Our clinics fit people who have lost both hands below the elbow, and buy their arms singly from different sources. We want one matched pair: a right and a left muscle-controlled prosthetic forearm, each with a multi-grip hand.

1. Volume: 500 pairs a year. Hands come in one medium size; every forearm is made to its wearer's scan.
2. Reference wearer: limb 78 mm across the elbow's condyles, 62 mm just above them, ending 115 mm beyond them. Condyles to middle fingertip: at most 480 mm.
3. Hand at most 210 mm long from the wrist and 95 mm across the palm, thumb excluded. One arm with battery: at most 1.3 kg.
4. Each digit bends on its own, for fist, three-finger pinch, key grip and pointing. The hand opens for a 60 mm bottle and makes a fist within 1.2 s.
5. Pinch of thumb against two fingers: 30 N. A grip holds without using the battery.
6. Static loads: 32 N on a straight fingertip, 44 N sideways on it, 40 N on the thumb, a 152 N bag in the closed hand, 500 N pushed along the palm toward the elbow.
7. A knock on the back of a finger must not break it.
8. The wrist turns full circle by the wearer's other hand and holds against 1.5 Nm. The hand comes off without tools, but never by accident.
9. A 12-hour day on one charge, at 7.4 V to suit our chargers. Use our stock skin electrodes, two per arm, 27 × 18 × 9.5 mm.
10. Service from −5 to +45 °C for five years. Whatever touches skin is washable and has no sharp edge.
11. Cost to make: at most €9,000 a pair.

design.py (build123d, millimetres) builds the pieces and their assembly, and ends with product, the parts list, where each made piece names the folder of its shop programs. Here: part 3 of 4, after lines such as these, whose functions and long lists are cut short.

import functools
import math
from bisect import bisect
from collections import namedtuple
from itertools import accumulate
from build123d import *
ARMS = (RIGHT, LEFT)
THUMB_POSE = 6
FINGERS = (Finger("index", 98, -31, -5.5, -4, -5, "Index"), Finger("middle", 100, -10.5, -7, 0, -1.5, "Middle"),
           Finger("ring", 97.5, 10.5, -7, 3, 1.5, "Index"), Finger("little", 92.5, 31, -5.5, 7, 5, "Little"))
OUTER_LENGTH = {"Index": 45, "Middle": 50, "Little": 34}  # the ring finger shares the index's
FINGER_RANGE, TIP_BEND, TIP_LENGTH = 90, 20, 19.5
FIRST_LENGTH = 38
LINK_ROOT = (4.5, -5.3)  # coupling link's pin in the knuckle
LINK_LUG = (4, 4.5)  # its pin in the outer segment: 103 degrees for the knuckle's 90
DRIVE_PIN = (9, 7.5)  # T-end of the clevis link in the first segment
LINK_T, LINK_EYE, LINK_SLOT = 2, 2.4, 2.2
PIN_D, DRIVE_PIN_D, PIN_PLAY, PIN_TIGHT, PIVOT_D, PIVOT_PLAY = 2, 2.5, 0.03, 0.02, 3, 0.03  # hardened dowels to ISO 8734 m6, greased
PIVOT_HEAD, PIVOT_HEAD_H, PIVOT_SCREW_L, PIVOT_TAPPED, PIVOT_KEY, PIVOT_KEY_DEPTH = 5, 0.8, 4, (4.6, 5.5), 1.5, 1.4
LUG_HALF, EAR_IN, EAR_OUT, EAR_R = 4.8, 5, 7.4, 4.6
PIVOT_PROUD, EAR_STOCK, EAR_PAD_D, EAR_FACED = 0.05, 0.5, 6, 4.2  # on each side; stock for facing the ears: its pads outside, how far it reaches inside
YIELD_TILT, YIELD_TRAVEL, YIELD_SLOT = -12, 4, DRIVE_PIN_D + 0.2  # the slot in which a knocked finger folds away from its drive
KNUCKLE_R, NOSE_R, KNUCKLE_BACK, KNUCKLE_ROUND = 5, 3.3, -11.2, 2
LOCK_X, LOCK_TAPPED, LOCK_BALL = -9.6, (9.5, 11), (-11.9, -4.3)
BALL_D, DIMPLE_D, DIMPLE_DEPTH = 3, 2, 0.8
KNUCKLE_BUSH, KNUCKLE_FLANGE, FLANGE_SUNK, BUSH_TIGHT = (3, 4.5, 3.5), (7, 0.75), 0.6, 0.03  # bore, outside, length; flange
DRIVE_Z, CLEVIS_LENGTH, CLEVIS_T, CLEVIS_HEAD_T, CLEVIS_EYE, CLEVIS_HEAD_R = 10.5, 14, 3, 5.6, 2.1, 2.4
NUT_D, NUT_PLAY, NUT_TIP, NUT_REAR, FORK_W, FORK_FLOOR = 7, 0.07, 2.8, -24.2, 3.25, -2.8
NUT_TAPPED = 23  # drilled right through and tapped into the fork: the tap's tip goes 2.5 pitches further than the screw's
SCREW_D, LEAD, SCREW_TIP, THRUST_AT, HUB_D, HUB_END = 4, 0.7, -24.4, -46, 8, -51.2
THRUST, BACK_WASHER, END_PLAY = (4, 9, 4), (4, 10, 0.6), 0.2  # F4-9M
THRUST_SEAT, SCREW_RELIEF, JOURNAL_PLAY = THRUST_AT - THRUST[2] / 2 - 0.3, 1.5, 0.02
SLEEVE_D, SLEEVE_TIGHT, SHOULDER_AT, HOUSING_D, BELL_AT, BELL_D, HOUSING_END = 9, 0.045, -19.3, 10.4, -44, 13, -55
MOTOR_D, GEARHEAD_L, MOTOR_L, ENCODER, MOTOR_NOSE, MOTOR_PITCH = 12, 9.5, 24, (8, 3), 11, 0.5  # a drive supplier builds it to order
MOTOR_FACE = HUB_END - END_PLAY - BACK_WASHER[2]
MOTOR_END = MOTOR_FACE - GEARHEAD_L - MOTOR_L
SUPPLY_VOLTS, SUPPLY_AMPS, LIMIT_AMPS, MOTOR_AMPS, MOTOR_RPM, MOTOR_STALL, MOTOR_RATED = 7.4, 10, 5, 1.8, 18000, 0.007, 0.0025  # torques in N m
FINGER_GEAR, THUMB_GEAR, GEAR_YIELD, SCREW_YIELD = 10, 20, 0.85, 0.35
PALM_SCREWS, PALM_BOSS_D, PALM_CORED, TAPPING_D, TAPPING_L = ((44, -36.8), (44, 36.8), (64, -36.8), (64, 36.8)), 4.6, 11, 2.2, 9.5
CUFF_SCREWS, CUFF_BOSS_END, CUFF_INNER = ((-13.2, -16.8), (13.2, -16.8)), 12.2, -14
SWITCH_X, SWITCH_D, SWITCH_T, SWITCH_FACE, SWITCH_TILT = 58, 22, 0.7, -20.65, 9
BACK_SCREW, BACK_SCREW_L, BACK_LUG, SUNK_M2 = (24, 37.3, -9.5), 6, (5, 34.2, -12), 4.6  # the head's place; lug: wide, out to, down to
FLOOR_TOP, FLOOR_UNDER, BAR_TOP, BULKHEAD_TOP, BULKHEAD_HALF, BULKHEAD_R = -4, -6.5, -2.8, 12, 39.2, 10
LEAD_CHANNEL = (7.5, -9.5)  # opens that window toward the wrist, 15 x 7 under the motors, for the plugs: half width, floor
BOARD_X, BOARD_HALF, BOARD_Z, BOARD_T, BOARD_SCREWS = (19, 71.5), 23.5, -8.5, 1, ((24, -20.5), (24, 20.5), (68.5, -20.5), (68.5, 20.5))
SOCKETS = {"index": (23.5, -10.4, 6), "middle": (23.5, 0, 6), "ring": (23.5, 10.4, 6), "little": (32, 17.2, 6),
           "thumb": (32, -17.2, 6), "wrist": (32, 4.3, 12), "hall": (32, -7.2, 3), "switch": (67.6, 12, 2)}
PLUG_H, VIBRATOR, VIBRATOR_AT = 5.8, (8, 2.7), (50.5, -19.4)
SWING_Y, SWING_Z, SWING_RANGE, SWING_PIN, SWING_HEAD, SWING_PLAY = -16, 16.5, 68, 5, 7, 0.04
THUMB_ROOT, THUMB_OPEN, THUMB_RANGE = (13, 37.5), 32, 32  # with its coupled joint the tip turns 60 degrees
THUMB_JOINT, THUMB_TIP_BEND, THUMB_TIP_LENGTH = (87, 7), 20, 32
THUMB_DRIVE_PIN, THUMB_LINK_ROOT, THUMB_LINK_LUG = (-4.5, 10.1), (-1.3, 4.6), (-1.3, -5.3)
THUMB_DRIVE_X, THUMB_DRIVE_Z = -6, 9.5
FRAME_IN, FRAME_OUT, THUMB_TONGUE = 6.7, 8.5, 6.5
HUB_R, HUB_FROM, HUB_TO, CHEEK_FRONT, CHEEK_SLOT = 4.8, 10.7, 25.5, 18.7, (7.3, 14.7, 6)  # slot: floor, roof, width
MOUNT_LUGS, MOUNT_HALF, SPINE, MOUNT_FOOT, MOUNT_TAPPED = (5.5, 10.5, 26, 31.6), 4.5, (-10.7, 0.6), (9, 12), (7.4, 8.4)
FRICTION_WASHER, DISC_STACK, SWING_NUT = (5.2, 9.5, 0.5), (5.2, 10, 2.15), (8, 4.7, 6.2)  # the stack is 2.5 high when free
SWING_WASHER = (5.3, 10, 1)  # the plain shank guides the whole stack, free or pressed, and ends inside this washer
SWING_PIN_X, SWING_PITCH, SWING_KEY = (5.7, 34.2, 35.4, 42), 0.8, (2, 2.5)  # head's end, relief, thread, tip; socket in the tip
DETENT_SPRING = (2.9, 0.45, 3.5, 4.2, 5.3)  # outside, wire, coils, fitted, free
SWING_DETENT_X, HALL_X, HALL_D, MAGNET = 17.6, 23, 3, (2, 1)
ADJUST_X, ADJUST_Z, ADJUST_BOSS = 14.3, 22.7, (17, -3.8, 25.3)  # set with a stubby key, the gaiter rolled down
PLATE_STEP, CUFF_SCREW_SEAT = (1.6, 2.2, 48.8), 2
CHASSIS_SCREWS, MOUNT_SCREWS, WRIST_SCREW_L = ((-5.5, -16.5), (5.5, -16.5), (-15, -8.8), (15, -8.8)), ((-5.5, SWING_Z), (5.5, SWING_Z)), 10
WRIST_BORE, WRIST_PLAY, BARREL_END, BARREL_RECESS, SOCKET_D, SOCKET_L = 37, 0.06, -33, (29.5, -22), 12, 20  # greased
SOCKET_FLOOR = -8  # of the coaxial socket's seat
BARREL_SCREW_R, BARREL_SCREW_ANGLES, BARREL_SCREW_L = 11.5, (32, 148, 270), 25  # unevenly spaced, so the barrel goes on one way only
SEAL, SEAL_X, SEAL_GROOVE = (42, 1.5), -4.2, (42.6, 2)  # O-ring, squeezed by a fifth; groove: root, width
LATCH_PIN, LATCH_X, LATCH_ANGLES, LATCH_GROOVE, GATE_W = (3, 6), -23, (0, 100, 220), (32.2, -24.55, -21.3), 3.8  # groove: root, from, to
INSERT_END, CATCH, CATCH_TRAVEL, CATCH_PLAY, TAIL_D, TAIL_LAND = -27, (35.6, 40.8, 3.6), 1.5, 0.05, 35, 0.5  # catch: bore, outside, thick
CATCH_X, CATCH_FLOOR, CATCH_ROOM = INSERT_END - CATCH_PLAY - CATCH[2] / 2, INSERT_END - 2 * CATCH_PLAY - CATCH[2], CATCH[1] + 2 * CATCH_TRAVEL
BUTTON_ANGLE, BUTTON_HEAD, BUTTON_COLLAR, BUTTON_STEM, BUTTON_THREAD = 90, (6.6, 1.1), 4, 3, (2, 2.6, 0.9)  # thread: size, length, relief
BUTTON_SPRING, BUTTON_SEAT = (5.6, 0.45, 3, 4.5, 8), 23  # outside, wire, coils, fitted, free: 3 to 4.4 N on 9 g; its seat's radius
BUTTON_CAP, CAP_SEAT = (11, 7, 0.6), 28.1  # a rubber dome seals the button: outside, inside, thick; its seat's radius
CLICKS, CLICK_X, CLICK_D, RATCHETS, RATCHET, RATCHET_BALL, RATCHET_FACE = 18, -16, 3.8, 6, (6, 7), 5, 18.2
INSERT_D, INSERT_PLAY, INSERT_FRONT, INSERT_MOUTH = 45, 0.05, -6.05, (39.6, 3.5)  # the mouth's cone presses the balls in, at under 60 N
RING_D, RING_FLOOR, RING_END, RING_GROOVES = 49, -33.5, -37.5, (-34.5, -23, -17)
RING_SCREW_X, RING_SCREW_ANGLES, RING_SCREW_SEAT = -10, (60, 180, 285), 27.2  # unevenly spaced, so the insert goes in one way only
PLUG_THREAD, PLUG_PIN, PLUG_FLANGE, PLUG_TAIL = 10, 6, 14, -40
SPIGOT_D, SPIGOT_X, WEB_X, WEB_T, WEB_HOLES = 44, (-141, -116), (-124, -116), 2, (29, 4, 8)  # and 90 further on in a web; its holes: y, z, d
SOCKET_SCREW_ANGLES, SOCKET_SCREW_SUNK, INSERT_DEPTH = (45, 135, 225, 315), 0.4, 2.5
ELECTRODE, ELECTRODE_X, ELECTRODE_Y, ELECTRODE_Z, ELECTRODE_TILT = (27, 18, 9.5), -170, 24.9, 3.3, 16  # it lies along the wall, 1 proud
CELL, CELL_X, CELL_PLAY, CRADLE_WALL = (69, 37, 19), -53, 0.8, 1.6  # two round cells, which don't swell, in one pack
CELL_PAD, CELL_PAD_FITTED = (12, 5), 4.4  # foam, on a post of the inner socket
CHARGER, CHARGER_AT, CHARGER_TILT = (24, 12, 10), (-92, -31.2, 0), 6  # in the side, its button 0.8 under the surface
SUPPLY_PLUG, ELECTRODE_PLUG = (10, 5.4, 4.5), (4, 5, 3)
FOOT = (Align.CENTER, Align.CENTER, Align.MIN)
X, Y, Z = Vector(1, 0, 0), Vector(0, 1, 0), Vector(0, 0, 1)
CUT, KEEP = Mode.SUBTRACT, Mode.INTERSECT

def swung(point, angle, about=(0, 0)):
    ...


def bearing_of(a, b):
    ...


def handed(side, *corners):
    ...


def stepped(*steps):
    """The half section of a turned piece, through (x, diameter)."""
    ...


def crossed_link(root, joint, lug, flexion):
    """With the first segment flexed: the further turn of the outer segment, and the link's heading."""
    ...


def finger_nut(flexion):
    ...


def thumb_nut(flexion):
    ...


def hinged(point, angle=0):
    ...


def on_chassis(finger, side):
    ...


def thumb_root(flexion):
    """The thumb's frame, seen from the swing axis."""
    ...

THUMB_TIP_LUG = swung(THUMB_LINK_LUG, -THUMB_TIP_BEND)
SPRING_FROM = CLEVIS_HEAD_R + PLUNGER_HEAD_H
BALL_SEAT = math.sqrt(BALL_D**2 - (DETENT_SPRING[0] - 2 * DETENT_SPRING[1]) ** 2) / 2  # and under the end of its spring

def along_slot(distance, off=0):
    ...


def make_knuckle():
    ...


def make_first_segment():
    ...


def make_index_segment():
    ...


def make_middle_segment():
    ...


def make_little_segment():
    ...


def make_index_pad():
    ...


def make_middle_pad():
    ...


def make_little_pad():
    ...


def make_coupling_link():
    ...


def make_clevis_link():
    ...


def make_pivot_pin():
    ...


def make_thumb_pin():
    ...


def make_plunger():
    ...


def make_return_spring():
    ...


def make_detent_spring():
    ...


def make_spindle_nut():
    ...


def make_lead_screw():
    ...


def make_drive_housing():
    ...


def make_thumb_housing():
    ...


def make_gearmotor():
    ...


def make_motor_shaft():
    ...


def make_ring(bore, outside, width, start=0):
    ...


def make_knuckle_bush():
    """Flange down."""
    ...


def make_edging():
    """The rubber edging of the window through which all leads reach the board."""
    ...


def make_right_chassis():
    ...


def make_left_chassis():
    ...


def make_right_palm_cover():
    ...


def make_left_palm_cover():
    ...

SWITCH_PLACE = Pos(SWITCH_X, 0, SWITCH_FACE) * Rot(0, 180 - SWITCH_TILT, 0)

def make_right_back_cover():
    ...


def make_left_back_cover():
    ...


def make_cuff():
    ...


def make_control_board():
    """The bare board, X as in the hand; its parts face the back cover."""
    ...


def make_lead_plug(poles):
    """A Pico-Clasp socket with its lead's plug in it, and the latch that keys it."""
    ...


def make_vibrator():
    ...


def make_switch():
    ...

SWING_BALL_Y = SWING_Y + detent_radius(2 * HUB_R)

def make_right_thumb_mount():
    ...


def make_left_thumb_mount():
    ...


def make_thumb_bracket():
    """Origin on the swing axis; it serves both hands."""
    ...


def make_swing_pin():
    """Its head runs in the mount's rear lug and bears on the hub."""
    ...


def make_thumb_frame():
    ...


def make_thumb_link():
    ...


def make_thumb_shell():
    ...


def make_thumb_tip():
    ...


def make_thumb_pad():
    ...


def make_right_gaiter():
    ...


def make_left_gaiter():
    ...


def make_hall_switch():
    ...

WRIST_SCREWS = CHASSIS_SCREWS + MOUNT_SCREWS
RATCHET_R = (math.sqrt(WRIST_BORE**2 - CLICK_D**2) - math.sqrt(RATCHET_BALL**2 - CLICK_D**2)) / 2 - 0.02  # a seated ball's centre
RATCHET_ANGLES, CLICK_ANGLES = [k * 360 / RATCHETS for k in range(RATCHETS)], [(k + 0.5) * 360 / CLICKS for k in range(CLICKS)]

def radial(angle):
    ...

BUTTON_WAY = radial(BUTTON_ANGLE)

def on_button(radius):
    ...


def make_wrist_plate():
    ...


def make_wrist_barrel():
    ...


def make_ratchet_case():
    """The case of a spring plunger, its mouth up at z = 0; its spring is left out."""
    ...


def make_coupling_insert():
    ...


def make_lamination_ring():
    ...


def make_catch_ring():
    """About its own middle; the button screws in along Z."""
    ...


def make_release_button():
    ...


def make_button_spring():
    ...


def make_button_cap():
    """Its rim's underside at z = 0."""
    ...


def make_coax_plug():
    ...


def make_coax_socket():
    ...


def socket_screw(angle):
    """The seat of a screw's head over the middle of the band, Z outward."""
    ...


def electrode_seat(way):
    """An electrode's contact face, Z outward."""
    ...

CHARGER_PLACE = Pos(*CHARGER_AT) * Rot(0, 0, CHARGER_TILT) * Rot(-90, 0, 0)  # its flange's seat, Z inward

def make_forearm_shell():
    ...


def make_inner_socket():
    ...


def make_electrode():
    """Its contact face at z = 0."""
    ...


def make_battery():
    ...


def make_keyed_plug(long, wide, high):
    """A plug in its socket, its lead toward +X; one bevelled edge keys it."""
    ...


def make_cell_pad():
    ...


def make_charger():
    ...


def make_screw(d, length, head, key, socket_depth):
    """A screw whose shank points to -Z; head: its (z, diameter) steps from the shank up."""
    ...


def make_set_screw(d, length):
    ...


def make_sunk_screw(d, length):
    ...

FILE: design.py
def make_tapping_screw():
    with BuildPart() as screw:
        revolve(Plane.ZX * stepped((-TAPPING_L, 0), (-TAPPING_L, 0.4), (1.8 - TAPPING_L, TAPPING_D), (0, TAPPING_D), (0, 4.2), (1.1, 4.2), (1.8, 2.8), (1.8, 0)), Axis.Z)
    return screw.part


def make_lock_nut():
    flats, metal, high = SWING_NUT
    with BuildPart() as nut:
        revolve(Plane.ZX * stepped((0, SWING_PIN), (0, flats), (0.5, 1.16 * flats), (metal - 0.5, 1.16 * flats), (metal, flats), (metal, flats - 0.5), (high - 0.5, flats - 0.5),
                                   (high, 0.8 * flats), (high, SWING_PIN)), Axis.Z)
        with BuildSketch():
            RegularPolygon(flats / 2, 6, major_radius=False)
        extrude(amount=high, mode=KEEP)
    return nut.part


def make_dowel(d, length):
    with BuildPart() as dowel:
        Cylinder(d / 2, length, align=FOOT)
        chamfer(dowel.edges().filter_by(GeomType.CIRCLE), 0.1 * d)
    return dowel.part


def make_o_ring():
    with BuildPart() as ring:
        Torus((SEAL[0] + SEAL[1]) / 2, SEAL[1] / 2)
    return ring.part


def make_ball(d=BALL_D):
    with BuildPart() as ball:
        Sphere(d / 2)
    return ball.part


# ---------------------------------------------------------------- where everything stands
Digit = namedtuple("Digit", "name arm label flexion base first outer link drive nut clevis")
TO_X, TO_Y, FROM_Y, TURNED_OVER = Rot(0, 90, 0), Rot(-90, 0, 0), Rot(90, 0, 0), Rot(180, 0, 0)


def forearm_of(arm):
    return Pos(*arm.wrist_at) * Rot(0, 0, arm.heading) * Rot(0, -arm.rise, 0) * Rot(arm.roll, 0, 0)


def hand_of(arm):
    return forearm_of(arm) * Rot(arm.wrist, 0, 0)


def bracket_of(arm):
    return hand_of(arm) * Pos(0, arm.side * SWING_Y, SWING_Z)


def finger_of(arm, finger, flexion):
    base = hand_of(arm) * on_chassis(finger, arm.side)
    curl, heading = crossed_link(LINK_ROOT, (FIRST_LENGTH, 0), LINK_LUG, flexion)
    first, nut = base * hinged((0, 0), flexion), finger_nut(flexion)
    return Digit(finger.name, arm, f"{arm.name} {finger.name}", flexion, base, first, first * hinged((FIRST_LENGTH, 0), curl), base * hinged(LINK_ROOT, heading),
                 base * Pos(0, 0, DRIVE_Z), base * hinged(nut), base * hinged(nut, bearing_of(nut, swung(DRIVE_PIN, flexion))))


def thumb_of(arm):
    base, first = bracket_of(arm) * thumb_root(0), bracket_of(arm) * thumb_root(THUMB_POSE)
    curl, heading = crossed_link(THUMB_LINK_ROOT, THUMB_JOINT, THUMB_LINK_LUG, THUMB_POSE)
    nut, about = thumb_nut(THUMB_POSE), Rot(0, 0, 180)
    return Digit("thumb", arm, f"{arm.name} thumb", THUMB_POSE, base, first, first * hinged(THUMB_JOINT, THUMB_TIP_BEND + curl), base * hinged(THUMB_LINK_ROOT, heading),
                 first * Pos(THUMB_DRIVE_X, 0, THUMB_DRIVE_Z) * about, first * hinged(nut) * about, first * hinged(nut, bearing_of(swung(THUMB_DRIVE_PIN, -THUMB_POSE), nut)) * about)


def pointing(at, way):
    return Location(Plane(at, z_dir=way))


def centred(frame, point, length):
    """A dowel's place, across a digit."""
    return frame * Pos(point[0], -length / 2, point[1]) * TO_Y


def at(frame, *point):
    return [round(v, 3) for v in (frame * Pos(*point)).position]


def way(frame, *vector):
    return [round(v, 5) for v in ((frame * Pos(*vector)).position - frame.position).normalized()]


def shift(frame, *vector):
    return [round(v, 3) for v in (frame * Pos(*vector)).position - frame.position]


if __name__ == "__main__":
    fingers = [finger_of(arm, finger, flexion) for arm in ARMS for finger, flexion in zip(FINGERS, arm.fingers)]
    thumbs = [thumb_of(arm) for arm in ARMS]
    digits = fingers + thumbs
    size_of = {finger.name: finger.size for finger in FINGERS}
    sized = lambda size: [f for f in fingers if size_of[f.name] == size]
    rights, lefts = [hand_of(a) for a in ARMS if a.side > 0], [hand_of(a) for a in ARMS if a.side < 0]
    hands, forearms, brackets = [hand_of(a) for a in ARMS], [forearm_of(a) for a in ARMS], [bracket_of(a) for a in ARMS]
    copies = lambda part, places: [place * part for place in places]

    pivots = [f.first * Pos(x, 0, 0) for f in fingers for x in (0, FIRST_LENGTH)]
    thumb_pivots = [t.first * hinged(p) for t in thumbs for p in ((0, 0), THUMB_JOINT)]
    knuckle_seats = [f.base * Pos(0, w * (LUG_HALF - FLANGE_SUNK + KNUCKLE_FLANGE[1]), 0) * (FROM_Y if w > 0 else TO_Y) for f in fingers for w in (1, -1)]
    around = lambda frame, x, r, angles: [frame * pointing(x * X + radial(a) * r, radial(a)) for a in angles]
    ratchets = [place for h in hands for place in around(h, CLICK_X, RATCHET_R, RATCHET_ANGLES)]
    buttons = [f * pointing(on_button(0), BUTTON_WAY) for f in forearms]
    # Each thumb's detent, its Z pointing from the ball to the screw
    detents = [h * pointing((SWING_DETENT_X, a.side * SWING_BALL_Y, SWING_Z), a.side * Y) for a, h in zip(ARMS, hands)]
    detent_top = BALL_SEAT + DETENT_SPRING[3]
    board_top = Pos(0, 0, BOARD_Z - BOARD_T) * TURNED_OVER
    on_board = lambda poles: [h * board_top * Pos(x, -y, 0) for h in hands for x, y, n in SOCKETS.values() if n == poles]
    socket_screws = [f * socket_screw(angle).location for f in forearms for angle in SOCKET_SCREW_ANGLES]
    electrodes = [f * electrode_seat(w).location for f in forearms for w in (1, -1)]
    electrode_plug = Pos(ELECTRODE[0] / 2, 0, ELECTRODE[2] - ELECTRODE_PLUG[2] - 0.5)
    supply_plugs = [CHARGER_PLACE * Pos(-SUPPLY_PLUG[0] / 2, w * CHARGER[1] / 4, CHARGER[2]) for w in (1, -1)]  # from the pack, to the wrist
    washer = THRUST[2] / 2

    assembly = Compound(children=[
        *copies(make_forearm_shell(), forearms),  # Forearm shell
        *copies(make_inner_socket(), forearms),  # Inner socket
        *copies(make_screw(3, 6, ((0, 3), (0, 5.7), (0.3, 5.7), (1.65, 2.4)), 2, 1), socket_screws),  # Socket screw
        *copies(make_ring(3, 4, 4, -4), [s * Pos(0, 0, -INSERT_DEPTH) for s in socket_screws]),  # Socket insert
        *copies(make_electrode(), electrodes),  # Electrode
        *copies(make_keyed_plug(*ELECTRODE_PLUG), [e * electrode_plug for e in electrodes]),  # Electrode plug
        *copies(make_battery(), forearms),  # Battery
        *copies(make_cell_pad(), [f * Pos(CELL_X - CELL[0] - CELL_PAD_FITTED, 0, 0) * TO_X for f in forearms]),  # Cell pad
        *copies(make_charger(), [f * CHARGER_PLACE for f in forearms]),  # Charging socket
        *copies(make_keyed_plug(*SUPPLY_PLUG), [f * p for f in forearms for p in supply_plugs]),  # Supply plug
        *copies(make_lamination_ring(), forearms),  # Lamination ring
        *copies(make_coax_plug(), forearms),  # Coaxial plug
        *copies(make_coupling_insert(), forearms),  # Coupling insert

        *copies(make_catch_ring(), [f * Pos(on_button(CATCH_TRAVEL)) * Rot(BUTTON_ANGLE, 0, 0) for f in forearms]),  # Catch ring
        *copies(make_release_button(), [b * Rot(0, -90, 0) for b in buttons]),  # Release button
        *copies(make_button_spring(), [b * Pos(0, 0, BUTTON_SEAT) for b in buttons]),  # Button spring
        *copies(make_button_cap(), [b * Pos(0, 0, CAP_SEAT) for b in buttons]),  # Button cap
        *copies(make_dowel(*LATCH_PIN), [p for f in forearms for p in around(f, LATCH_X, INSERT_D / 2 - 0.1 - LATCH_PIN[1], LATCH_ANGLES)]),  # Latch pin
        *copies(make_sunk_screw(3, 8), [p for f in forearms for p in around(f, RING_SCREW_X, RING_SCREW_SEAT, RING_SCREW_ANGLES)]),  # Ring screw
        *copies(make_ratchet_case(), [r * Pos(0, 0, RATCHET_FACE - RATCHET_R) for r in ratchets]),  # Ratchet case
        *copies(make_ball(RATCHET_BALL), ratchets),  # Ratchet ball
        *copies(make_ball(), detents),  # Detent ball
        *copies(make_detent_spring(), [d * Pos(0, 0, BALL_SEAT) for d in detents]),  # Detent spring
        *copies(make_set_screw(4, 3), [d * Pos(0, 0, detent_top + 3) for d in detents]),  # Detent screw
        *copies(make_wrist_barrel(), hands),  # Wrist barrel
        *copies(make_o_ring(), [h * Pos(SEAL_X, 0, 0) * TO_X for h in hands]),  # Wrist seal
        *copies(make_screw(3, BARREL_SCREW_L, ((0, 3), (0, 5.5), (2.7, 5.5), (3, 5)), 2.5, 1.65),
                [h * pointing(BARREL_RECESS[1] * X + radial(a) * BARREL_SCREW_R, -X) for h in hands for a in BARREL_SCREW_ANGLES]),  # Barrel screw
        *copies(make_coax_socket(), hands),  # Coaxial socket
        *copies(make_wrist_plate(), hands),  # Wrist plate
        *copies(make_sunk_screw(3, WRIST_SCREW_L), [h * pointing((0, y, z), -X) for h in hands for y, z in WRIST_SCREWS]),  # Wrist screw
        *copies(make_right_chassis(), rights),  # Right chassis
        *copies(make_left_chassis(), lefts),  # Left chassis
        *copies(make_edging(), hands),  # Lead grommet
        *copies(make_right_palm_cover(), rights),  # Right palm cover
        *copies(make_left_palm_cover(), lefts),  # Left palm cover
        *copies(make_right_back_cover(), rights),  # Right back cover
        *copies(make_left_back_cover(), lefts),  # Left back cover
        *copies(make_right_gaiter(), rights),  # Right gaiter
        *copies(make_left_gaiter(), lefts),  # Left gaiter
        *copies(make_right_thumb_mount(), rights),  # Right thumb mount
        *copies(make_left_thumb_mount(), lefts),  # Left thumb mount
        *copies(make_cuff(), hands),  # Cuff
        *copies(make_tapping_screw(), [h * p for h in hands for p in (*(pointing((x, y, FLOOR_UNDER), -Z) for x, y in PALM_SCREWS), *(pointing((CUFF_SCREW_SEAT, y, z), -X) for y, z in CUFF_SCREWS))]),  # Cover screw
        *copies(make_sunk_screw(2, BACK_SCREW_L), [h * pointing(handed(w, BACK_SCREW)[0], w * Y) for h in hands for w in (1, -1)]),  # Back screw
        *copies(make_switch(), [h * SWITCH_PLACE for h in hands]),  # Program switch
        *copies(make_control_board(), [h * Pos(0, 0, BOARD_Z) * TURNED_OVER for h in hands]),  # Control board
        *copies(make_screw(2, 5, ((0, 2), (0, 4), (0.7, 4), (1.6, 2.4)), 1.3, 0.8), [h * board_top * Pos(x, -y, 0) for h in hands for x, y in BOARD_SCREWS]),  # Board screw
        *copies(make_lead_plug(6), on_board(6)),  # Motor plug
        *copies(make_lead_plug(12), on_board(12)),  # Wrist plug
        *copies(make_lead_plug(3), on_board(3)),  # Sensor plug
        *copies(make_lead_plug(2), on_board(2)),  # Switch plug
        *copies(make_vibrator(), [h * board_top * Pos(VIBRATOR_AT[0], -VIBRATOR_AT[1], 0) for h in hands]),  # Vibrator
        *copies(make_drive_housing(), [f.drive for f in fingers]),  # Drive housing
        *copies(make_thumb_housing(), [t.drive for t in thumbs]),  # Thumb housing
        *copies(make_gearmotor(), [f.drive for f in fingers]),  # Finger motor
        *copies(make_motor_shaft(), [f.drive for f in fingers]),  # Finger motor shaft
        *copies(make_gearmotor(), [t.drive for t in thumbs]),  # Thumb motor
        *copies(make_motor_shaft(), [t.drive for t in thumbs]),  # Thumb motor shaft
        *copies(make_lead_screw(), [d.drive for d in digits]),  # Lead screw
        *copies(make_ring(*BACK_WASHER), [d.drive * Pos(MOTOR_FACE, 0, 0) * TO_X for d in digits]),  # Back washer
        *copies(make_ring(THRUST[0] + 0.2, THRUST[1], washer), [d.drive * Pos(THRUST_AT - washer, 0, 0) * TO_X for d in digits]),  # Thrust seat washer
        *copies(make_ring(THRUST[0], THRUST[1] - 0.2, washer), [d.drive * Pos(THRUST_AT - THRUST[2], 0, 0) * TO_X for d in digits]),  # Thrust shaft washer
        *copies(make_spindle_nut(), [d.nut for d in digits]),  # Spindle nut
        *copies(make_dowel(PIN_D, 6), [centred(d.nut, (0, 0), 6) for d in digits]),  # Nut pin
        *copies(make_clevis_link(), [d.clevis for d in digits]),  # Clevis link
        *copies(make_dowel(DRIVE_PIN_D, 14), [centred(f.clevis, (CLEVIS_LENGTH, 0), 14) for f in fingers]),  # T pin
        *copies(make_knuckle(), [f.base for f in fingers]),  # Knuckle
        *copies(make_set_screw(3, 8), [f.base * Pos(LOCK_X, 0, KNUCKLE_R - 0.3) for f in fingers]),  # Lock screw
        *copies(make_ball(), [f.base * hinged(LOCK_BALL) for f in fingers]),  # Lock ball
        *copies(make_knuckle_bush(), knuckle_seats),  # Knuckle bush
        *copies(make_first_segment(), [f.first for f in fingers]),  # First segment
        *copies(make_plunger(), [f.first * hinged(along_slot(CLEVIS_HEAD_R), YIELD_TILT) for f in fingers]),  # Plunger
        *copies(make_return_spring(), [f.first * hinged(along_slot(SPRING_FROM), YIELD_TILT) * TO_X for f in fingers]),  # Return spring
        *copies(make_pivot_pin(), [p * Pos(0, -EAR_OUT - PIVOT_PROUD, 0) * Rot(0, 0, 90) for p in pivots]),  # Pivot pin
        *copies(make_thumb_pin(), [p * Pos(0, -FRAME_OUT - PIVOT_PROUD, 0) * Rot(0, 0, 90) for p in thumb_pivots]),  # Thumb pin
        *copies(make_screw(2, PIVOT_SCREW_L, ((0, 2), (0, PIVOT_HEAD), (PIVOT_HEAD_H - 0.3, PIVOT_HEAD), (PIVOT_HEAD_H, PIVOT_HEAD - 0.6)), PIVOT_KEY, 0.6),
                [*(p * Pos(0, EAR_OUT + PIVOT_PROUD, 0) * TO_Y for p in pivots), *(p * Pos(0, FRAME_OUT + PIVOT_PROUD, 0) * TO_Y for p in thumb_pivots)]),  # Pivot screw
        *copies(make_coupling_link(), [f.link * Pos(0, LINK_T / 2, 0) * FROM_Y for f in fingers]),  # Coupling link
        *copies(make_dowel(PIN_D, 8), [*(centred(f.base, LINK_ROOT, 8) for f in fingers), *(centred(t.base, THUMB_LINK_ROOT, 8) for t in thumbs)]),  # Link pin
        *copies(make_dowel(PIN_D, 8), [centred(f.outer, LINK_LUG, 8) for f in fingers]),  # Lug pin
        *copies(make_dowel(DRIVE_PIN_D, 10), [centred(t.base, THUMB_DRIVE_PIN, 10) for t in thumbs]),  # Thumb drive pin
        *copies(make_index_segment(), [f.outer for f in sized("Index")]),  # Index segment
        *copies(make_middle_segment(), [f.outer for f in sized("Middle")]),  # Middle segment
        *copies(make_little_segment(), [f.outer for f in sized("Little")]),  # Little segment
        *copies(make_index_pad(), [f.outer for f in sized("Index")]),  # Index pad
        *copies(make_middle_pad(), [f.outer for f in sized("Middle")]),  # Middle pad
        *copies(make_little_pad(), [f.outer for f in sized("Little")]),  # Little pad
        *copies(make_thumb_bracket(), brackets),  # Thumb bracket
        *copies(make_ring(*FRICTION_WASHER), [b * Pos(HUB_TO, 0, 0) * TO_X for b in brackets]),  # Friction washer
        *copies(make_swing_pin(), brackets),  # Swing pin
        *copies(make_ring(*DISC_STACK), [b * Pos(MOUNT_LUGS[3], 0, 0) * TO_X for b in brackets]),  # Disc springs
        *copies(make_ring(*SWING_WASHER), [b * Pos(MOUNT_LUGS[3] + DISC_STACK[2], 0, 0) * TO_X for b in brackets]),  # Swing washer
        *copies(make_lock_nut(), [b * Pos(MOUNT_LUGS[3] + DISC_STACK[2] + SWING_WASHER[2], 0, 0) * TO_X for b in brackets]),  # Swing nut
        *copies(make_set_screw(3, 8), [h * pointing((ADJUST_X, a.side * (SWING_Y + HUB_R + 8), ADJUST_Z), a.side * Y) for a, h in zip(ARMS, hands)]),  # Adjusting screw
        *copies(make_hall_switch(), [h * pointing((HALL_X, a.side * (SPINE[0] + 0.3), SWING_Z), a.side * Y) for a, h in zip(ARMS, hands)]),  # Hall switch
        *copies(make_dowel(*MAGNET), [b * pointing((HALL_X, a.side * (HUB_R - MAGNET[1] - 0.2), 0), a.side * Y) for a, b in zip(ARMS, brackets)]),  # Magnet
        *copies(make_thumb_frame(), [t.first for t in thumbs]),  # Thumb frame
        *copies(make_thumb_shell(), [t.first for t in thumbs]),  # Thumb shell
        *copies(make_thumb_link(), [t.link * Pos(0, -LINK_T / 2, 0) * TO_Y for t in thumbs]),  # Thumb link
        *copies(make_dowel(PIN_D, 12), [centred(t.outer, THUMB_TIP_LUG, 12) for t in thumbs]),  # Tip pin
        *copies(make_thumb_tip(), [t.outer for t in thumbs]),  # Thumb tip
        *copies(make_thumb_pad(), [t.outer for t in thumbs]),  # Thumb pad
    ])

    # ---------------------------------------------------------------- pieces
    def made(material, finish, **more):
        return {"material": material, "finish": finish, **more}

    def bought(name, finish, material, grams, *threads):
        return {"bought": name, "finish": finish, "material": material, "grams": grams, **({"threads": list(threads)} if threads else {})}

    def thread(male, d, pitch, x0, x1):
        return {"male": male, "d": d, "pitch": pitch, "from": [x0, 0, 0], "to": [x1, 0, 0]}

    def gearmotor(ratio):
        return f"coreless DC gear motor 12 mm, {ratio}:1, {SUPPLY_VOLTS} V {MOTOR_AMPS} A, {MOTOR_RPM} rpm, {1000 * MOTOR_STALL:g} mNm stalled, with hexagon shaft and Hall encoder"

    HARD, STEEL, PIN_STEEL, SOFT_BLACK, GLOSS = "aluminium 7075-T6", "stainless steel 303", "stainless steel 420", "#1d1e20 rubber", "#0b0b0d plastic"
    motor_nose = thread(True, MOTOR_NOSE, MOTOR_PITCH, HOUSING_END, MOTOR_FACE)
    pieces = {
        "Forearm shell": made("PA12", "#0a0a0c paint"), "Inner socket": made("PA12", "#202022 paint"),
        "Lamination ring": made("aluminium 6061-T6", "aluminium"), "Coupling insert": made(STEEL, "stainless steel"),
        "Catch ring": made(STEEL, "stainless steel"), "Button spring": made("stainless steel 304", "stainless steel"),
        "Release button": made(STEEL, "stainless steel", threads=[thread(True, BUTTON_THREAD[0], 0.4, *(CATCH_ROOM / 2 - x for x in BUTTON_THREAD[1:]))]),
        "Wrist barrel": made(HARD, "brass"),  # anodised to a brass colour
        "Swing pin": made(STEEL, "stainless steel", threads=[thread(True, SWING_PIN, SWING_PITCH, *SWING_PIN_X[2:])]),
        "Wrist plate": made(HARD, "aluminium"), "Cuff": made("PC-ABS", "#1d1e20 plastic"),
        "Control board": made("FR4", "green plastic"), "Drive housing": made(HARD, "aluminium"), "Thumb housing": made(HARD, "aluminium"),
        "Lead screw": made(STEEL, "stainless steel", threads=[thread(True, SCREW_D, LEAD, THRUST_AT + SCREW_RELIEF, SCREW_TIP)]),
        "Spindle nut": made("phosphor bronze", "nickel", threads=[thread(False, SCREW_D, LEAD, NUT_REAR, NUT_REAR + NUT_TAPPED)]),
        "Clevis link": made("phosphor bronze", "bronze"), "Knuckle": made(HARD, "aluminium"), "First segment": made("stainless steel 316", "blackened steel"),
        "Plunger": made("brass C360", "brass"), "Pivot pin": made(PIN_STEEL, "stainless steel"), "Thumb pin": made(PIN_STEEL, "stainless steel"),
        "Return spring": made("stainless steel 304", "stainless steel"), "Detent spring": made("stainless steel 304", "stainless steel"),
        "Coupling link": made("stainless spring steel 301", "stainless steel"), "Thumb link": made("stainless spring steel 301", "stainless steel"),
        "Thumb bracket": made(HARD, "aluminium"), "Thumb frame": made(HARD, "aluminium"), "Thumb shell": made("PC-ABS", GLOSS),
        "Thumb tip": made("aluminium A356", "#0b0b0d paint"), "Thumb pad": made("rubber NBR", SOFT_BLACK),
        **{f"{size} segment": made("PA6-GF30", GLOSS) for size in OUTER_LENGTH}, **{f"{size} pad": made("rubber NBR", SOFT_BLACK) for size in OUTER_LENGTH},
        **{f"{arm.name.title()} {name}": piece for arm in ARMS for name, piece in (
            ("chassis", made(HARD, "aluminium")), ("thumb mount", made(HARD, "aluminium")), ("palm cover", made("PC-ABS", "#1d1e20 plastic")),
            ("back cover", made("PC-ABS", "#141416 plastic")), ("gaiter", made("rubber CR", SOFT_BLACK)))},
    }
    pieces = {name: {"folder": name.lower().replace(" ", "_"), **piece} for name, piece in pieces.items()}
    standard = {"Socket screw": "ISO7380 M3x6", "Socket insert": "INSERT M3x4", "Ring screw": "ISO10642 M3x8", "Wrist screw": f"ISO10642 M3x{WRIST_SCREW_L}",
                "Back screw": f"ISO10642 M2x{BACK_SCREW_L}", "Board screw": "ISO7045 M2x5", "Cover screw": f"TAPPING {TAPPING_D}x{TAPPING_L}",
                "Detent screw": "ISO4026 M4x3", "Barrel screw": f"ISO4762 M3x{BARREL_SCREW_L}", "Lock screw": "ISO4026 M3x8", "Adjusting screw": "ISO4026 M3x8",
                "Detent ball": "BALL 3", "Lock ball": "BALL 3", "Magnet": "MAGNET 2x1", "Swing nut": "ISO7040 M5", "Swing washer": "ISO7089 M5", "Wrist seal": f"ORING {SEAL[0]}x{SEAL[1]}"}
    pieces |= {name: {"bought": part, "finish": {"Socket insert": "brass", "Wrist seal": SOFT_BLACK}.get(name, "stainless steel")} for name, part in standard.items()}
    dowel_sizes = {"Nut pin": (PIN_D, 6), "Link pin": (PIN_D, 8), "Tip pin": (PIN_D, 12), "T pin": (DRIVE_PIN_D, 14), "Thumb drive pin": (DRIVE_PIN_D, 10), "Latch pin": LATCH_PIN}
    pieces |= {
        **{name: bought(f"hardened dowel pin ISO 8734, {d} x {length}", "stainless steel", PIN_STEEL, round(0.006 * d * d * length, 2)) for name, (d, length) in dowel_sizes.items()},
        "Lug pin": bought("hardened pin 2 x 8, knurled at one end", "stainless steel", PIN_STEEL, 0.2),
        "Cell pad": bought(f"self-adhesive foam pad {CELL_PAD[0]} x {CELL_PAD[1]}", "#303032 foam", "foam", 0.05),
        "Button cap": bought(f"self-adhesive sealing dome for push buttons, {BUTTON_CAP[0]} mm", SOFT_BLACK, "rubber EPDM", 0.1),
        "Lead grommet": bought("self-adhesive grommet edging, cut to length", SOFT_BLACK, "rubber EPDM", 0.2),
        **{name: bought("myoelectrode with amplifier and keyed plug 27 x 18 x 9.5, 4.8 to 8.4 V 1 mA", "#4a4038 plastic", "ABS", grams) for name, grams in (("Electrode", 4.5), ("Electrode plug", 0.1))},
        "Battery": bought(f"Li-ion battery 2S 18650, {SUPPLY_VOLTS} V 2200 mAh, {SUPPLY_AMPS} A, with protection circuit, balancer and thermistor cut-off", "#3a6ea8 plastic", "steel", 95),
        **{name: bought(f"sealed charging socket with on-off button, {LIMIT_AMPS} A slow fuse and two keyed plugs, 8.4 V {SUPPLY_AMPS} A peak", "black plastic", "ABS", grams)
           for name, grams in (("Charging socket", 6), ("Supply plug", 0.4))},
        **{name: bought("press-fit ball spring plunger 6 x 7, ball 5, 16 to 25 N", "stainless steel", PIN_STEEL, 0.5) for name in ("Ratchet case", "Ratchet ball")},
        "Disc springs": bought("disc springs DIN 2093 A10, two nested pairs in series, 600 N as fitted", "stainless steel", "stainless spring steel 301", 0.9),
        "Friction washer": bought("friction lining washer 5.2 x 9.5 x 0.5", "#4a4038 plastic", "phenolic laminate", 0.05),
        "Back washer": bought("plain thrust washer, PTFE on bronze, 4 x 10 x 0.6", "bronze", "bronze", 0.3),
        "Coaxial plug": bought(f"coaxial wrist plug, 4 poles, 8.4 V {SUPPLY_AMPS} A peak", "brass", "brass", 8, thread(True, PLUG_THREAD, 1, RING_END, RING_FLOOR)),
        "Coaxial socket": bought(f"coaxial wrist socket with slip contacts, 4 poles, 8.4 V {SUPPLY_AMPS} A peak", "black plastic", "PBT", 4),
        "Program switch": bought("membrane switch 22 mm, self-adhesive, 3.3 V", "#2a2a2c plastic", "PET", 0.4),
        "Vibrator": bought("coin vibration motor 8 mm, 3 V 70 mA, self-adhesive", "stainless steel", "steel", 0.7),
        "Hall switch": bought("Hall sensor in a 3 mm barrel, 3.3 V, switching at 25 mT", "black plastic", "PBT", 0.2),
        **{name: bought(f"Pico-Clasp socket with keyed plug, {poles} poles, 2 A each", "white plastic", "PA6", 0.2) for name, poles in (("Motor plug", 6), ("Wrist plug", 12), ("Sensor plug", 3), ("Switch plug", 2))},
        "Finger motor": bought(gearmotor(FINGER_GEAR), "stainless steel", "steel", 19, motor_nose), "Finger motor shaft": bought(gearmotor(FINGER_GEAR), "stainless steel", "steel", 0.3),
        "Thumb motor": bought(gearmotor(THUMB_GEAR), "stainless steel", "steel", 19, motor_nose), "Thumb motor shaft": bought(gearmotor(THUMB_GEAR), "stainless steel", "steel", 0.3),
        **{name: bought("thrust ball bearing F4-9M, 4 x 9 x 4", "stainless steel", "steel", 0.6) for name in ("Thrust seat washer", "Thrust shaft washer")},
        "Knuckle bush": bought("flanged plain bearing bush, PTFE on bronze, 3 x 4.5 x 3.5", "bronze", "bronze", 0.35),
        "Pivot screw": bought("wafer-head socket screw M2x4, A2", "stainless steel", "stainless steel", 0.2, {"male": True, "d": 2, "pitch": 0.4, "from": [0, 0, 0], "to": [0, 0, -PIVOT_SCREW_L]}),
    }

    # ---------------------------------------------------------------- bodies, joints and order
    bodies = {"forearms": []}
    joins, joints, loops, couples, drives, stops, followers, springs, slings, cables, order, tools, loads = ([] for _ in range(13))

    def copy(piece, k, each=1, i=0):
        return f"{piece}-{k * each + i + 1}"

    def put(names, frame=None, direction=None, travel=0, **more):
        names = [names] if isinstance(names, str) else names
        return {"put": names, **({"from": way(frame, *direction), "travel": travel} if direction else {}), **more}

    def group(name, steps):
        return {"group": name, "steps": steps}

    def hinge(name, on, moves, frame, axis=(0, -1, 0), **more):
        joints.append({"name": name, "type": "hinge", "on": on, "moves": moves, "at": at(frame, 0, 0, 0), "axis": way(frame, *axis), **more})

    def pin_loop(a, b, frame, point):
        loops.append({"between": [a, b], "at": at(frame, point[0], 0, point[1]), "axis": way(frame, 0, 1, 0)})

    def cable(d, finish, *points):
        """points: body, frame, place and heading."""
        cables.append({"d": d, "finish": finish, "through": [[name, at(frame, *place), way(frame, *heading)] for name, frame, place, heading in points]})

    def cartridge(digit, motor, housing, k, carrier, holder, gear, nut_at, travel):
        """Motor, lead screw and nut of one digit: their bodies and joints, and the steps that screw the motor into the housing."""
        lever = math.dist(nut_at(0), nut_at(travel)) / math.radians(travel)  # its mean over the stroke
        n, label, frame = digits.index(digit), digit.label, digit.drive
        case, shaft = copy(motor, k), copy(f"{motor} shaft", k)
        screw, nut, seat, runner, back = (copy(p, n) for p in ("Lead screw", "Spindle nut", "Thrust seat washer", "Thrust shaft washer", "Back washer"))
        bodies[carrier] += [housing, case, seat, back]
        bodies.update({f"{label} screw": [screw, shaft, runner], f"{label} nut": [nut, copy("Nut pin", n)], f"{label} clevis": [copy("Clevis link", n)]})
        joins.extend([[housing, holder, "press"], [copy("Nut pin", n), nut, "press"]])
        hinge(f"{label} screw", carrier, f"{label} screw", frame * Pos(THRUST_AT, 0, 0), (1, 0, 0))
        joints.append({"name": f"{label} nut", "type": "slide", "on": carrier, "moves": f"{label} nut", "at": at(digit.nut, -10, 0, 0), "axis": way(frame, 1, 0, 0)})
        hinge(f"{label} clevis", f"{label} nut", f"{label} clevis", digit.nut)
        couples.append({"follows": f"{label} screw", "drive": f"{label} nut", "ratio": -360 / LEAD, "between": [screw, nut]})
        per_motor = gear * GEAR_YIELD * SCREW_YIELD * 2 * math.pi * lever / LEAD
        drives.append({"joint": label, "by": [case, shaft], "rated": round(MOTOR_RATED * per_motor, 2), "peak": round(MOTOR_STALL * per_motor, 2),
                       "speed": round(math.degrees(0.9 * MOTOR_RPM / 60 / gear * LEAD / lever))})
        return [group(f"{label} motor", [put([case, shaft]), put(back, frame, (1, 0, 0), 6), put(screw, frame, (1, 0, 0), 6), put([runner, seat], frame, (1, 0, 0), 28)]),
                put(f"@{label} motor", frame, (-1, 0, 0), 35)]

    def pivot_steps(frame, pin, screw, span):
        return [put(pin, frame, (0, -1, 0), span + 1), put(screw, frame, (0, 1, 0), PIVOT_SCREW_L + 1)]

    def detent(n, name, on, wheel):
        frame, ball, spring = detents[n], copy("Detent ball", n), copy("Detent spring", n)
        bodies[name] = [ball]
        bodies[on] += [spring, copy("Detent screw", n)]
        joints.append({"name": name, "type": "slide", "on": on, "moves": name, "at": at(frame, 0, 0, 0), "axis": way(frame, 0, 0, 1), "range": [-0.05, 0.5]})
        followers.append({"joint": name, "between": [ball, wheel], "toward": -1})
        springs.append({"copy": spring, "from": [name, at(frame, 0, 0, BALL_SEAT)], "to": [on, at(frame, 0, 0, detent_top)]})
        return [put(c, frame, (0, 0, 1), 14) for c in (ball, spring, copy("Detent screw", n))]

    def ratchet(n, name, hand, barrel, insert):
        frame, case, ball = ratchets[n], copy("Ratchet case", n), copy("Ratchet ball", n)
        bodies[name] = [ball]
        bodies[hand].append(case)
        joins.append([case, barrel, "press"])
        joints.append({"name": name, "type": "slide", "on": hand, "moves": name, "at": at(frame, 0, 0, 0), "axis": way(frame, 0, 0, -1), "range": [-0.05, 1]})
        followers.append({"joint": name, "between": [ball, insert], "toward": -1})
        return put([case, ball], frame, (0, 0, 1), 10)

    def finger_steps(f, hand, chassis, so_far):
        k, label, size = fingers.index(f), f.label, size_of[f.name]
        segment, pad = (copy(f"{size} {p}", sized(size).index(f)) for p in ("segment", "pad"))
        knuckle, first, link, clevis, plunger, spring, ball, lock = (copy(p, k) for p in ("Knuckle", "First segment", "Coupling link", "Clevis link", "Plunger", "Return spring", "Lock ball", "Lock screw"))
        bushes, pins, screws = ([copy(p, k, 2, i) for i in (0, 1)] for p in ("Knuckle bush", "Pivot pin", "Pivot screw"))
        dowels = copy("Link pin", k), copy("Lug pin", k)
        bodies[hand] += [knuckle, ball, lock, dowels[0], *bushes]
        bodies.update({f"{label} first": [first, plunger, spring, *pins, *screws], f"{label} outer": [segment, pad, dowels[1]], f"{label} link": [link]})
        hinge(label, hand, f"{label} first", f.base, range=[-f.flexion, FINGER_RANGE - f.flexion])
        hinge(f"{label} middle joint", f"{label} first", f"{label} outer", f.outer)
        hinge(f"{label} link", hand, f"{label} link", f.link)
        drive = cartridge(f, "Finger motor", copy("Drive housing", k), k, hand, chassis, FINGER_GEAR, finger_nut, FINGER_RANGE)
        bodies[f"{label} clevis"].append(copy("T pin", k))
        pin_loop(f"{label} link", f"{label} outer", f.outer, LINK_LUG)
        pin_loop(f"{label} clevis", f"{label} first", f.first, DRIVE_PIN)
        joins.extend([[pad, segment, "glue"], [dowels[0], knuckle, "press"], [dowels[1], segment, "press"], [copy("T pin", k), clevis, "press"], *([bush, knuckle, "press"] for bush in bushes)])
        slot = f.first * hinged((0, 0), YIELD_TILT)
        free = f.arm.side * (-1 if f.name == "index" else 1)
        built = group(f"{label} finger", [
                put(knuckle), put(bushes[0], f.base, (0, 1, 0), 4), put(bushes[1], f.base, (0, -1, 0), 4),
                put(link, f.base, (1, 0, 0), 8), put(dowels[0], f.base, (0, 1, 0), 10),
                group(f"{label} first", [put(first), put(spring, slot, (0, 0, 1), 8), put(plunger, slot, (-1, 0, 0), 22)]),
                put(f"@{label} first", path=[shift(f.link, 0, 0, 2.5), shift(f.link, 50, 0, 0)]), *pivot_steps(f.base, pins[0], screws[0], 2 * EAR_OUT),
                group(f"{label} outer", [put(segment), put(pad, f.outer, (0, 0, 1), 14)]), put(f"@{label} outer", f.first, (1, 0, 0), 14),
                *pivot_steps(f.base, pins[1], screws[1], 2 * EAR_OUT), put(dowels[1], f.base, (0, 1, 0), 13)])
        # The knuckle slides into its guide with the ball sunk; the lock screw then drives the ball out
        return [built, put(f"@{label} finger"), put(ball, f.base, (-1, 0, 0), 4), put(so_far, f.base, (0, 0, -1), 32, aside={ball: shift(f.base, 0.5, 0, 0)}),
                put(lock, f.base, (0, 0, 1), 10), put(clevis, slot, (0, 0, 1), 10, turn={"at": at(f.clevis, CLEVIS_LENGTH, 0, 0), "axis": way(f.base, 0, 1, 0), "angle": 50}),
                put(copy("T pin", k), f.base, (0, free, 0), 16),
                group(f"{label} drive", [put(copy("Spindle nut", k)), put(copy("Drive housing", k), f.drive, (1, 0, 0), 55), *drive]), put(f"@{label} drive", f.drive, (-1, 0, 0), 100),
                put(copy("Nut pin", k), f.base, (0, free, 0), 8)]

    def thumb_steps(t, hand, mount):
        k, n, label, side = thumbs.index(t), digits.index(t), t.label, t.arm.side
        bracket, frame, shell, link, tip, pad, tip_pin, swing_pin, adjuster, hall, magnet, lining, discs, swing_washer, swing_nut = (copy(p, k) for p in (
            "Thumb bracket", "Thumb frame", "Thumb shell", "Thumb link", "Thumb tip", "Thumb pad", "Tip pin", "Swing pin", "Adjusting screw", "Hall switch", "Magnet",
            "Friction washer", "Disc springs", "Swing washer", "Swing nut"))
        pins, screws = ([copy(p, j, 2, i) for i in (0, 1)] for p, j in (("Thumb pin", k), ("Pivot screw", n)))
        dowels = copy("Link pin", n), copy("Thumb drive pin", k)
        clevis, housing, swing, h = copy("Clevis link", n), copy("Thumb housing", k), f"{label} swing", hands[k]
        bodies[hand] += [mount, swing_pin, discs, swing_washer, swing_nut, adjuster, hall]
        bodies.update({f"{label} bracket": [bracket, magnet, lining, dowels[0]], f"{label} first": [frame, shell, *pins, *screws], f"{label} outer": [tip, pad, tip_pin], f"{label} link": [link]})
        # The friction washer holds the swing, and the ball marks its two positions
        hinge(swing, hand, f"{label} bracket", brackets[k] * Pos(SWING_DETENT_X, 0, 0), (side, 0, 0), range=[0, SWING_RANGE], holds_by=[lining, mount])
        stops.extend([{"joint": swing, "at": 0, "between": [bracket, adjuster]}, {"joint": swing, "at": SWING_RANGE, "between": [bracket, mount]}])
        hinge(label, f"{label} bracket", f"{label} first", t.base, range=[-THUMB_POSE, THUMB_RANGE - THUMB_POSE])
        hinge(f"{label} outer joint", f"{label} first", f"{label} outer", t.outer)
        hinge(f"{label} link", f"{label} bracket", f"{label} link", t.link)
        drive = cartridge(t, "Thumb motor", housing, k, f"{label} first", frame, THUMB_GEAR, thumb_nut, THUMB_RANGE)
        bodies[f"{label} clevis"].append(dowels[1])
        pin_loop(f"{label} link", f"{label} outer", t.outer, THUMB_TIP_LUG)
        pin_loop(f"{label} clevis", f"{label} bracket", t.base, THUMB_DRIVE_PIN)
        joins.extend([[pad, tip, "glue"], [shell, frame, "glue"], [magnet, bracket, "glue"], [hall, mount, "glue"], [dowels[0], bracket, "press"], [dowels[1], clevis, "press"],
                      [tip_pin, tip, "press"], [lining, bracket, "glue"]])
        return group(f"{label} on its mount", [
            put(mount), put(hall, h, (0, side, 0), 12),
            group(label, [
                put(bracket), put(magnet, h, (0, side, 0), 3), put(lining, h, (1, 0, 0), 3), put(link, t.first, (1, 0, 0), 10), put(dowels[0], t.first, (0, 1, 0), 10),
                group(f"{label} frame", [put(frame), group(f"{label} drive", [
                    put(copy("Spindle nut", n)), put(housing, t.drive, (1, 0, 0), 55), put(clevis, t.nut, (1, 0, 0), 8),
                    put(copy("Nut pin", n), t.nut, (0, 1, 0), 9, aside={housing: shift(t.drive, thumb_nut(0)[0] - thumb_nut(THUMB_POSE)[0], 0, 0)}), *drive]), put(f"@{label} drive", t.first, (1, 0, 0), 100)]),
                put(f"@{label} frame", path=[shift(t.first, 9, 0, 1.2), shift(t.first, 4, 0, 30)]), *pivot_steps(t.first, pins[0], screws[0], 2 * FRAME_OUT), put(dowels[1], t.first, (0, 1, 0), 14),
                put(shell, t.first, (1, 0, 0), 60), group(f"{label} tip", [put(tip), put(pad, t.outer, (0, 0, 1), 14)]), put(f"@{label} tip", t.first, (1, 0, 0), 14),
                *pivot_steps(t.first, pins[1], screws[1], 2 * FRAME_OUT), put(tip_pin, t.first, (0, 1, 0), 18)]),
            put(f"@{label}", h, (0, 0, 1), 16), put(swing_pin, h, (-1, 0, 0), 40), put(discs, h, (1, 0, 0), 11), put(swing_washer, h, (1, 0, 0), 9), put(swing_nut, h, (1, 0, 0), 8),
            put(adjuster, h, (0, side, 0), 12), *detent(k, f"{label} detent", hand, bracket)])

    # Supply: the pack gives 7.4 V, 10 A at most; its own circuit balances the two cells and stops charging when they are hot or cold. It plugs into the
    # charging socket, whose button and 5 A slow fuse switch the whole arm: that button is the stop. The coaxial plug comes with three leads, which plug into
    # the charging socket and the electrodes before these are pushed home; it takes 7.4 V, ground and both electrode signals through the wrist.
    # On the board: the 7.4 V rail (a flat lead of AWG 28 cores and five 2 A contacts a pole) feeds a bridge of four MOSFETs with a current shunt for each
    # motor (1.8 A stalled, 9 A for all five). The controller starts them in turn and holds their sum to 5 A, 1 A a contact;
    # when its watchdog resets it, all bridges open. A regulator gives 3.3 V, 0.25 A, to the
    # radio controller, the five encoders, the Hall switch, the beeper and the vibrator. Each motor has a flat six-core lead (two for the winding, supply,
    # ground and two encoder tracks), the Hall switch three cores, the program switch two. No brakes: the lead screws lock themselves.
    # So at 6.4 V under load the vibrator calls for a recharge, and shortly before the pack cuts out the controller only opens the hand, at the wearer's signal.
    def wire(arm, hand, t):
        h, f, s = hand_of(arm), forearm_of(arm), arm.side
        plug_z = BOARD_Z - BOARD_T - PLUG_H
        inside = lambda *points: [(hand, h, place, heading) for place, heading in points]
        sleeve = lambda *points: [("forearms", f, place, heading) for place, heading in points]

        def to_plug(name, y):
            """From the window in the chassis at y, over the board into a plug."""
            x, end, _ = SOCKETS[name]
            over = plug_z - 3.2
            return inside(((15.4, y, over + 5), (0.1, 0, -1)), ((19.5, (y + end) / 2, over + 0.4), (1, (end - y) / 8, -0.1)), *[((x - 3.4, end, over), (1, 0, 0))] * (x > 26), ((x, end, plug_z), (0, 0, 1)))

        def by_channel(y):
            return inside(((11, y, LEAD_CHANNEL[1] + 1.6), (1, 0, -0.3)))

        outlet = MOTOR_END - ENCODER[1] / 2
        for d in (d for d in fingers if d.arm is arm):
            centre = Plane(h).to_local_coords(Vector(at(d.drive, outlet, 0, 0)))
            name = d.name if s > 0 else {"index": "ring", "middle": "middle", "ring": "index", "little": "thumb"}[d.name]
            lane, lean = {"index": (-14, 1.5), "middle": (-10, 0), "ring": (6, 0), "little": (4.5, -2)}[d.name]
            out = Vector(0, lean * s, -1).normalized()
            down = [*inside(((6.6, 7.6 * s, -2.2), (0.1, -s, -0.8))), *by_channel(lane * s)] if d.name == "little" else inside(((14, lane * s, FLOOR_TOP - 1), (0.4, 0, -1)))
            cable(0.8, "grey plastic", *inside((centre + out * ENCODER[0] / 2, out)), *down, *to_plug(name, lane * s))
        # The thumb's lead runs loosely over the root pivot, down behind the bracket and round the outside of the mount's rear lug. The swing
        # only slackens it there; a loop under the lug gives what the thumb takes as it closes
        body, end = f"{t.label} first", THUMB_DRIVE_X - outlet
        on_thumb = lambda *points: [(body, t.first, place, heading) for place, heading in points]
        cable(0.6, "grey plastic", *on_thumb(((end, -2 * s, THUMB_DRIVE_Z - 3.5), (0, -0.5 * s, -0.87)), ((end - 4, -4 * s, 2), (-1, 0, 0)), ((40, -4 * s, 1.6), (-1, 0, 0)),
                                             ((17, -3 * s, -1), (-1, 0, -0.35)), ((2, -3 * s, -6.4), (-1, 0, -0.2))),
              (f"{t.label} bracket", bracket_of(arm), (6.6, 3 * s, THUMB_ROOT[1] - SWING_Z), (0, 0, -1)),
              *inside(((8.8, -28.5 * s, 17), (0, 0, -1)), ((8.6, -27.4 * s, 11.3), (0, s, -0.9)), ((8, -23.5 * s, 5), (0, 0.2 * s, -1)), ((8, -19.5 * s, -1.5), (0, s, 0)),
                      ((8, -15 * s, 3), (0, 0.2 * s, 1)), ((7.5, -10 * s, 7.5), (0, s, 0)), ((7, -4.5 * s, 0), (0, 0, -1))),
              *by_channel(-4 * s), *to_plug("thumb" if s > 0 else "little", -4 * s))
        cable(0.6, "black plastic", *inside(((HALL_X, s * (SPINE[0] + 8.3), SWING_Z), (0, s, 0)), ((HALL_X - 2.5, s * 3.5, 15.5), (-1, 0.2 * s, -0.6)), ((12, s * 2, 10.3), (-1, -0.2 * s, -0.3)),
                                            ((7, -2 * s, 1), (0, 0, -1))), *by_channel(-2 * s), *to_plug("hall", -2 * s))
        cable(0.8, "red plastic", *inside(((SOCKET_FLOOR, 0, 0), (1, 0, 0)), ((3, 0, -1), (1, 0, -0.5))), *by_channel(s), *to_plug("wrist", s))
        x, y, _ = SOCKETS["switch"]
        # The switch's tail lies in a loop, so that it is plugged with the cover held beside the hand
        cable(0.2, "black plastic", *inside(((SWITCH_X, 7, SWITCH_FACE), (0, 0, 1)), ((SWITCH_X - 5, 7, -17), (-1, 0, 0)), ((38, 11, -17), (0, 1, 0)), ((x - 4, y + 2, -16.4), (1, -0.3, 0)),
                                            ((x, y, plug_z), (0.3, 0, 1))))
        into = lambda plug, y: ("forearms", f * plug, (SUPPLY_PLUG[0], y, SUPPLY_PLUG[2] / 2), (-1, 0, 0))
        for z, finish in ((-0.7, "red plastic"), (0.7, "black plastic")):
            cable(1.3, finish, *sleeve(((CELL_X, -4, z - 5), (1, 0, 0)), ((CELL_X + 6, -10, z - 5), (0, -1, 0)), ((CELL_X, -16, z - 5), (-1, 0, 0))), into(supply_plugs[0], -z))
        cable(1.6, "red plastic", *sleeve(((PLUG_TAIL, -2, 0), (-1, 0, 0)), ((PLUG_TAIL - 6, -9, 1), (-0.2, -1, 0.2)), ((CELL_X, -16, 3), (-1, 0, 0))), into(supply_plugs[1], 0))
        for w in (1, -1):  # each with a loop that lets the socket come out of the shell
            cable(1, "grey plastic", *sleeve(((PLUG_TAIL, w, 2), (-1, 0, 0)), ((PLUG_TAIL - 6, w * 8, 10), (-0.3, w, 1)), ((CELL_X - 3, w * 15, 17), (-1, 0, 0)), ((-104, w * 15, 22), (-1, 0, 0)),
                                             ((-108, w * 17, 19), (0, w, -1)), ((-104, w * 19, 16), (1, 0, 0)), ((-64, w * 19, 16), (1, 0, 0)), ((-60, w * 20, 12.5), (0, 0, -1)),
                                             ((-64, w * 20, 9), (-1, 0, 0)), ((-104, w * 22, 9), (-1, 0.3 * w, 0)), ((WEB_X[1], w * WEB_HOLES[0], WEB_HOLES[1]), (-1, 0.1 * w, 0))),
                  ("forearms", f * electrode_seat(w).location * electrode_plug, (ELECTRODE_PLUG[0], 0, ELECTRODE_PLUG[2] / 2), (-1, 0, 0)))
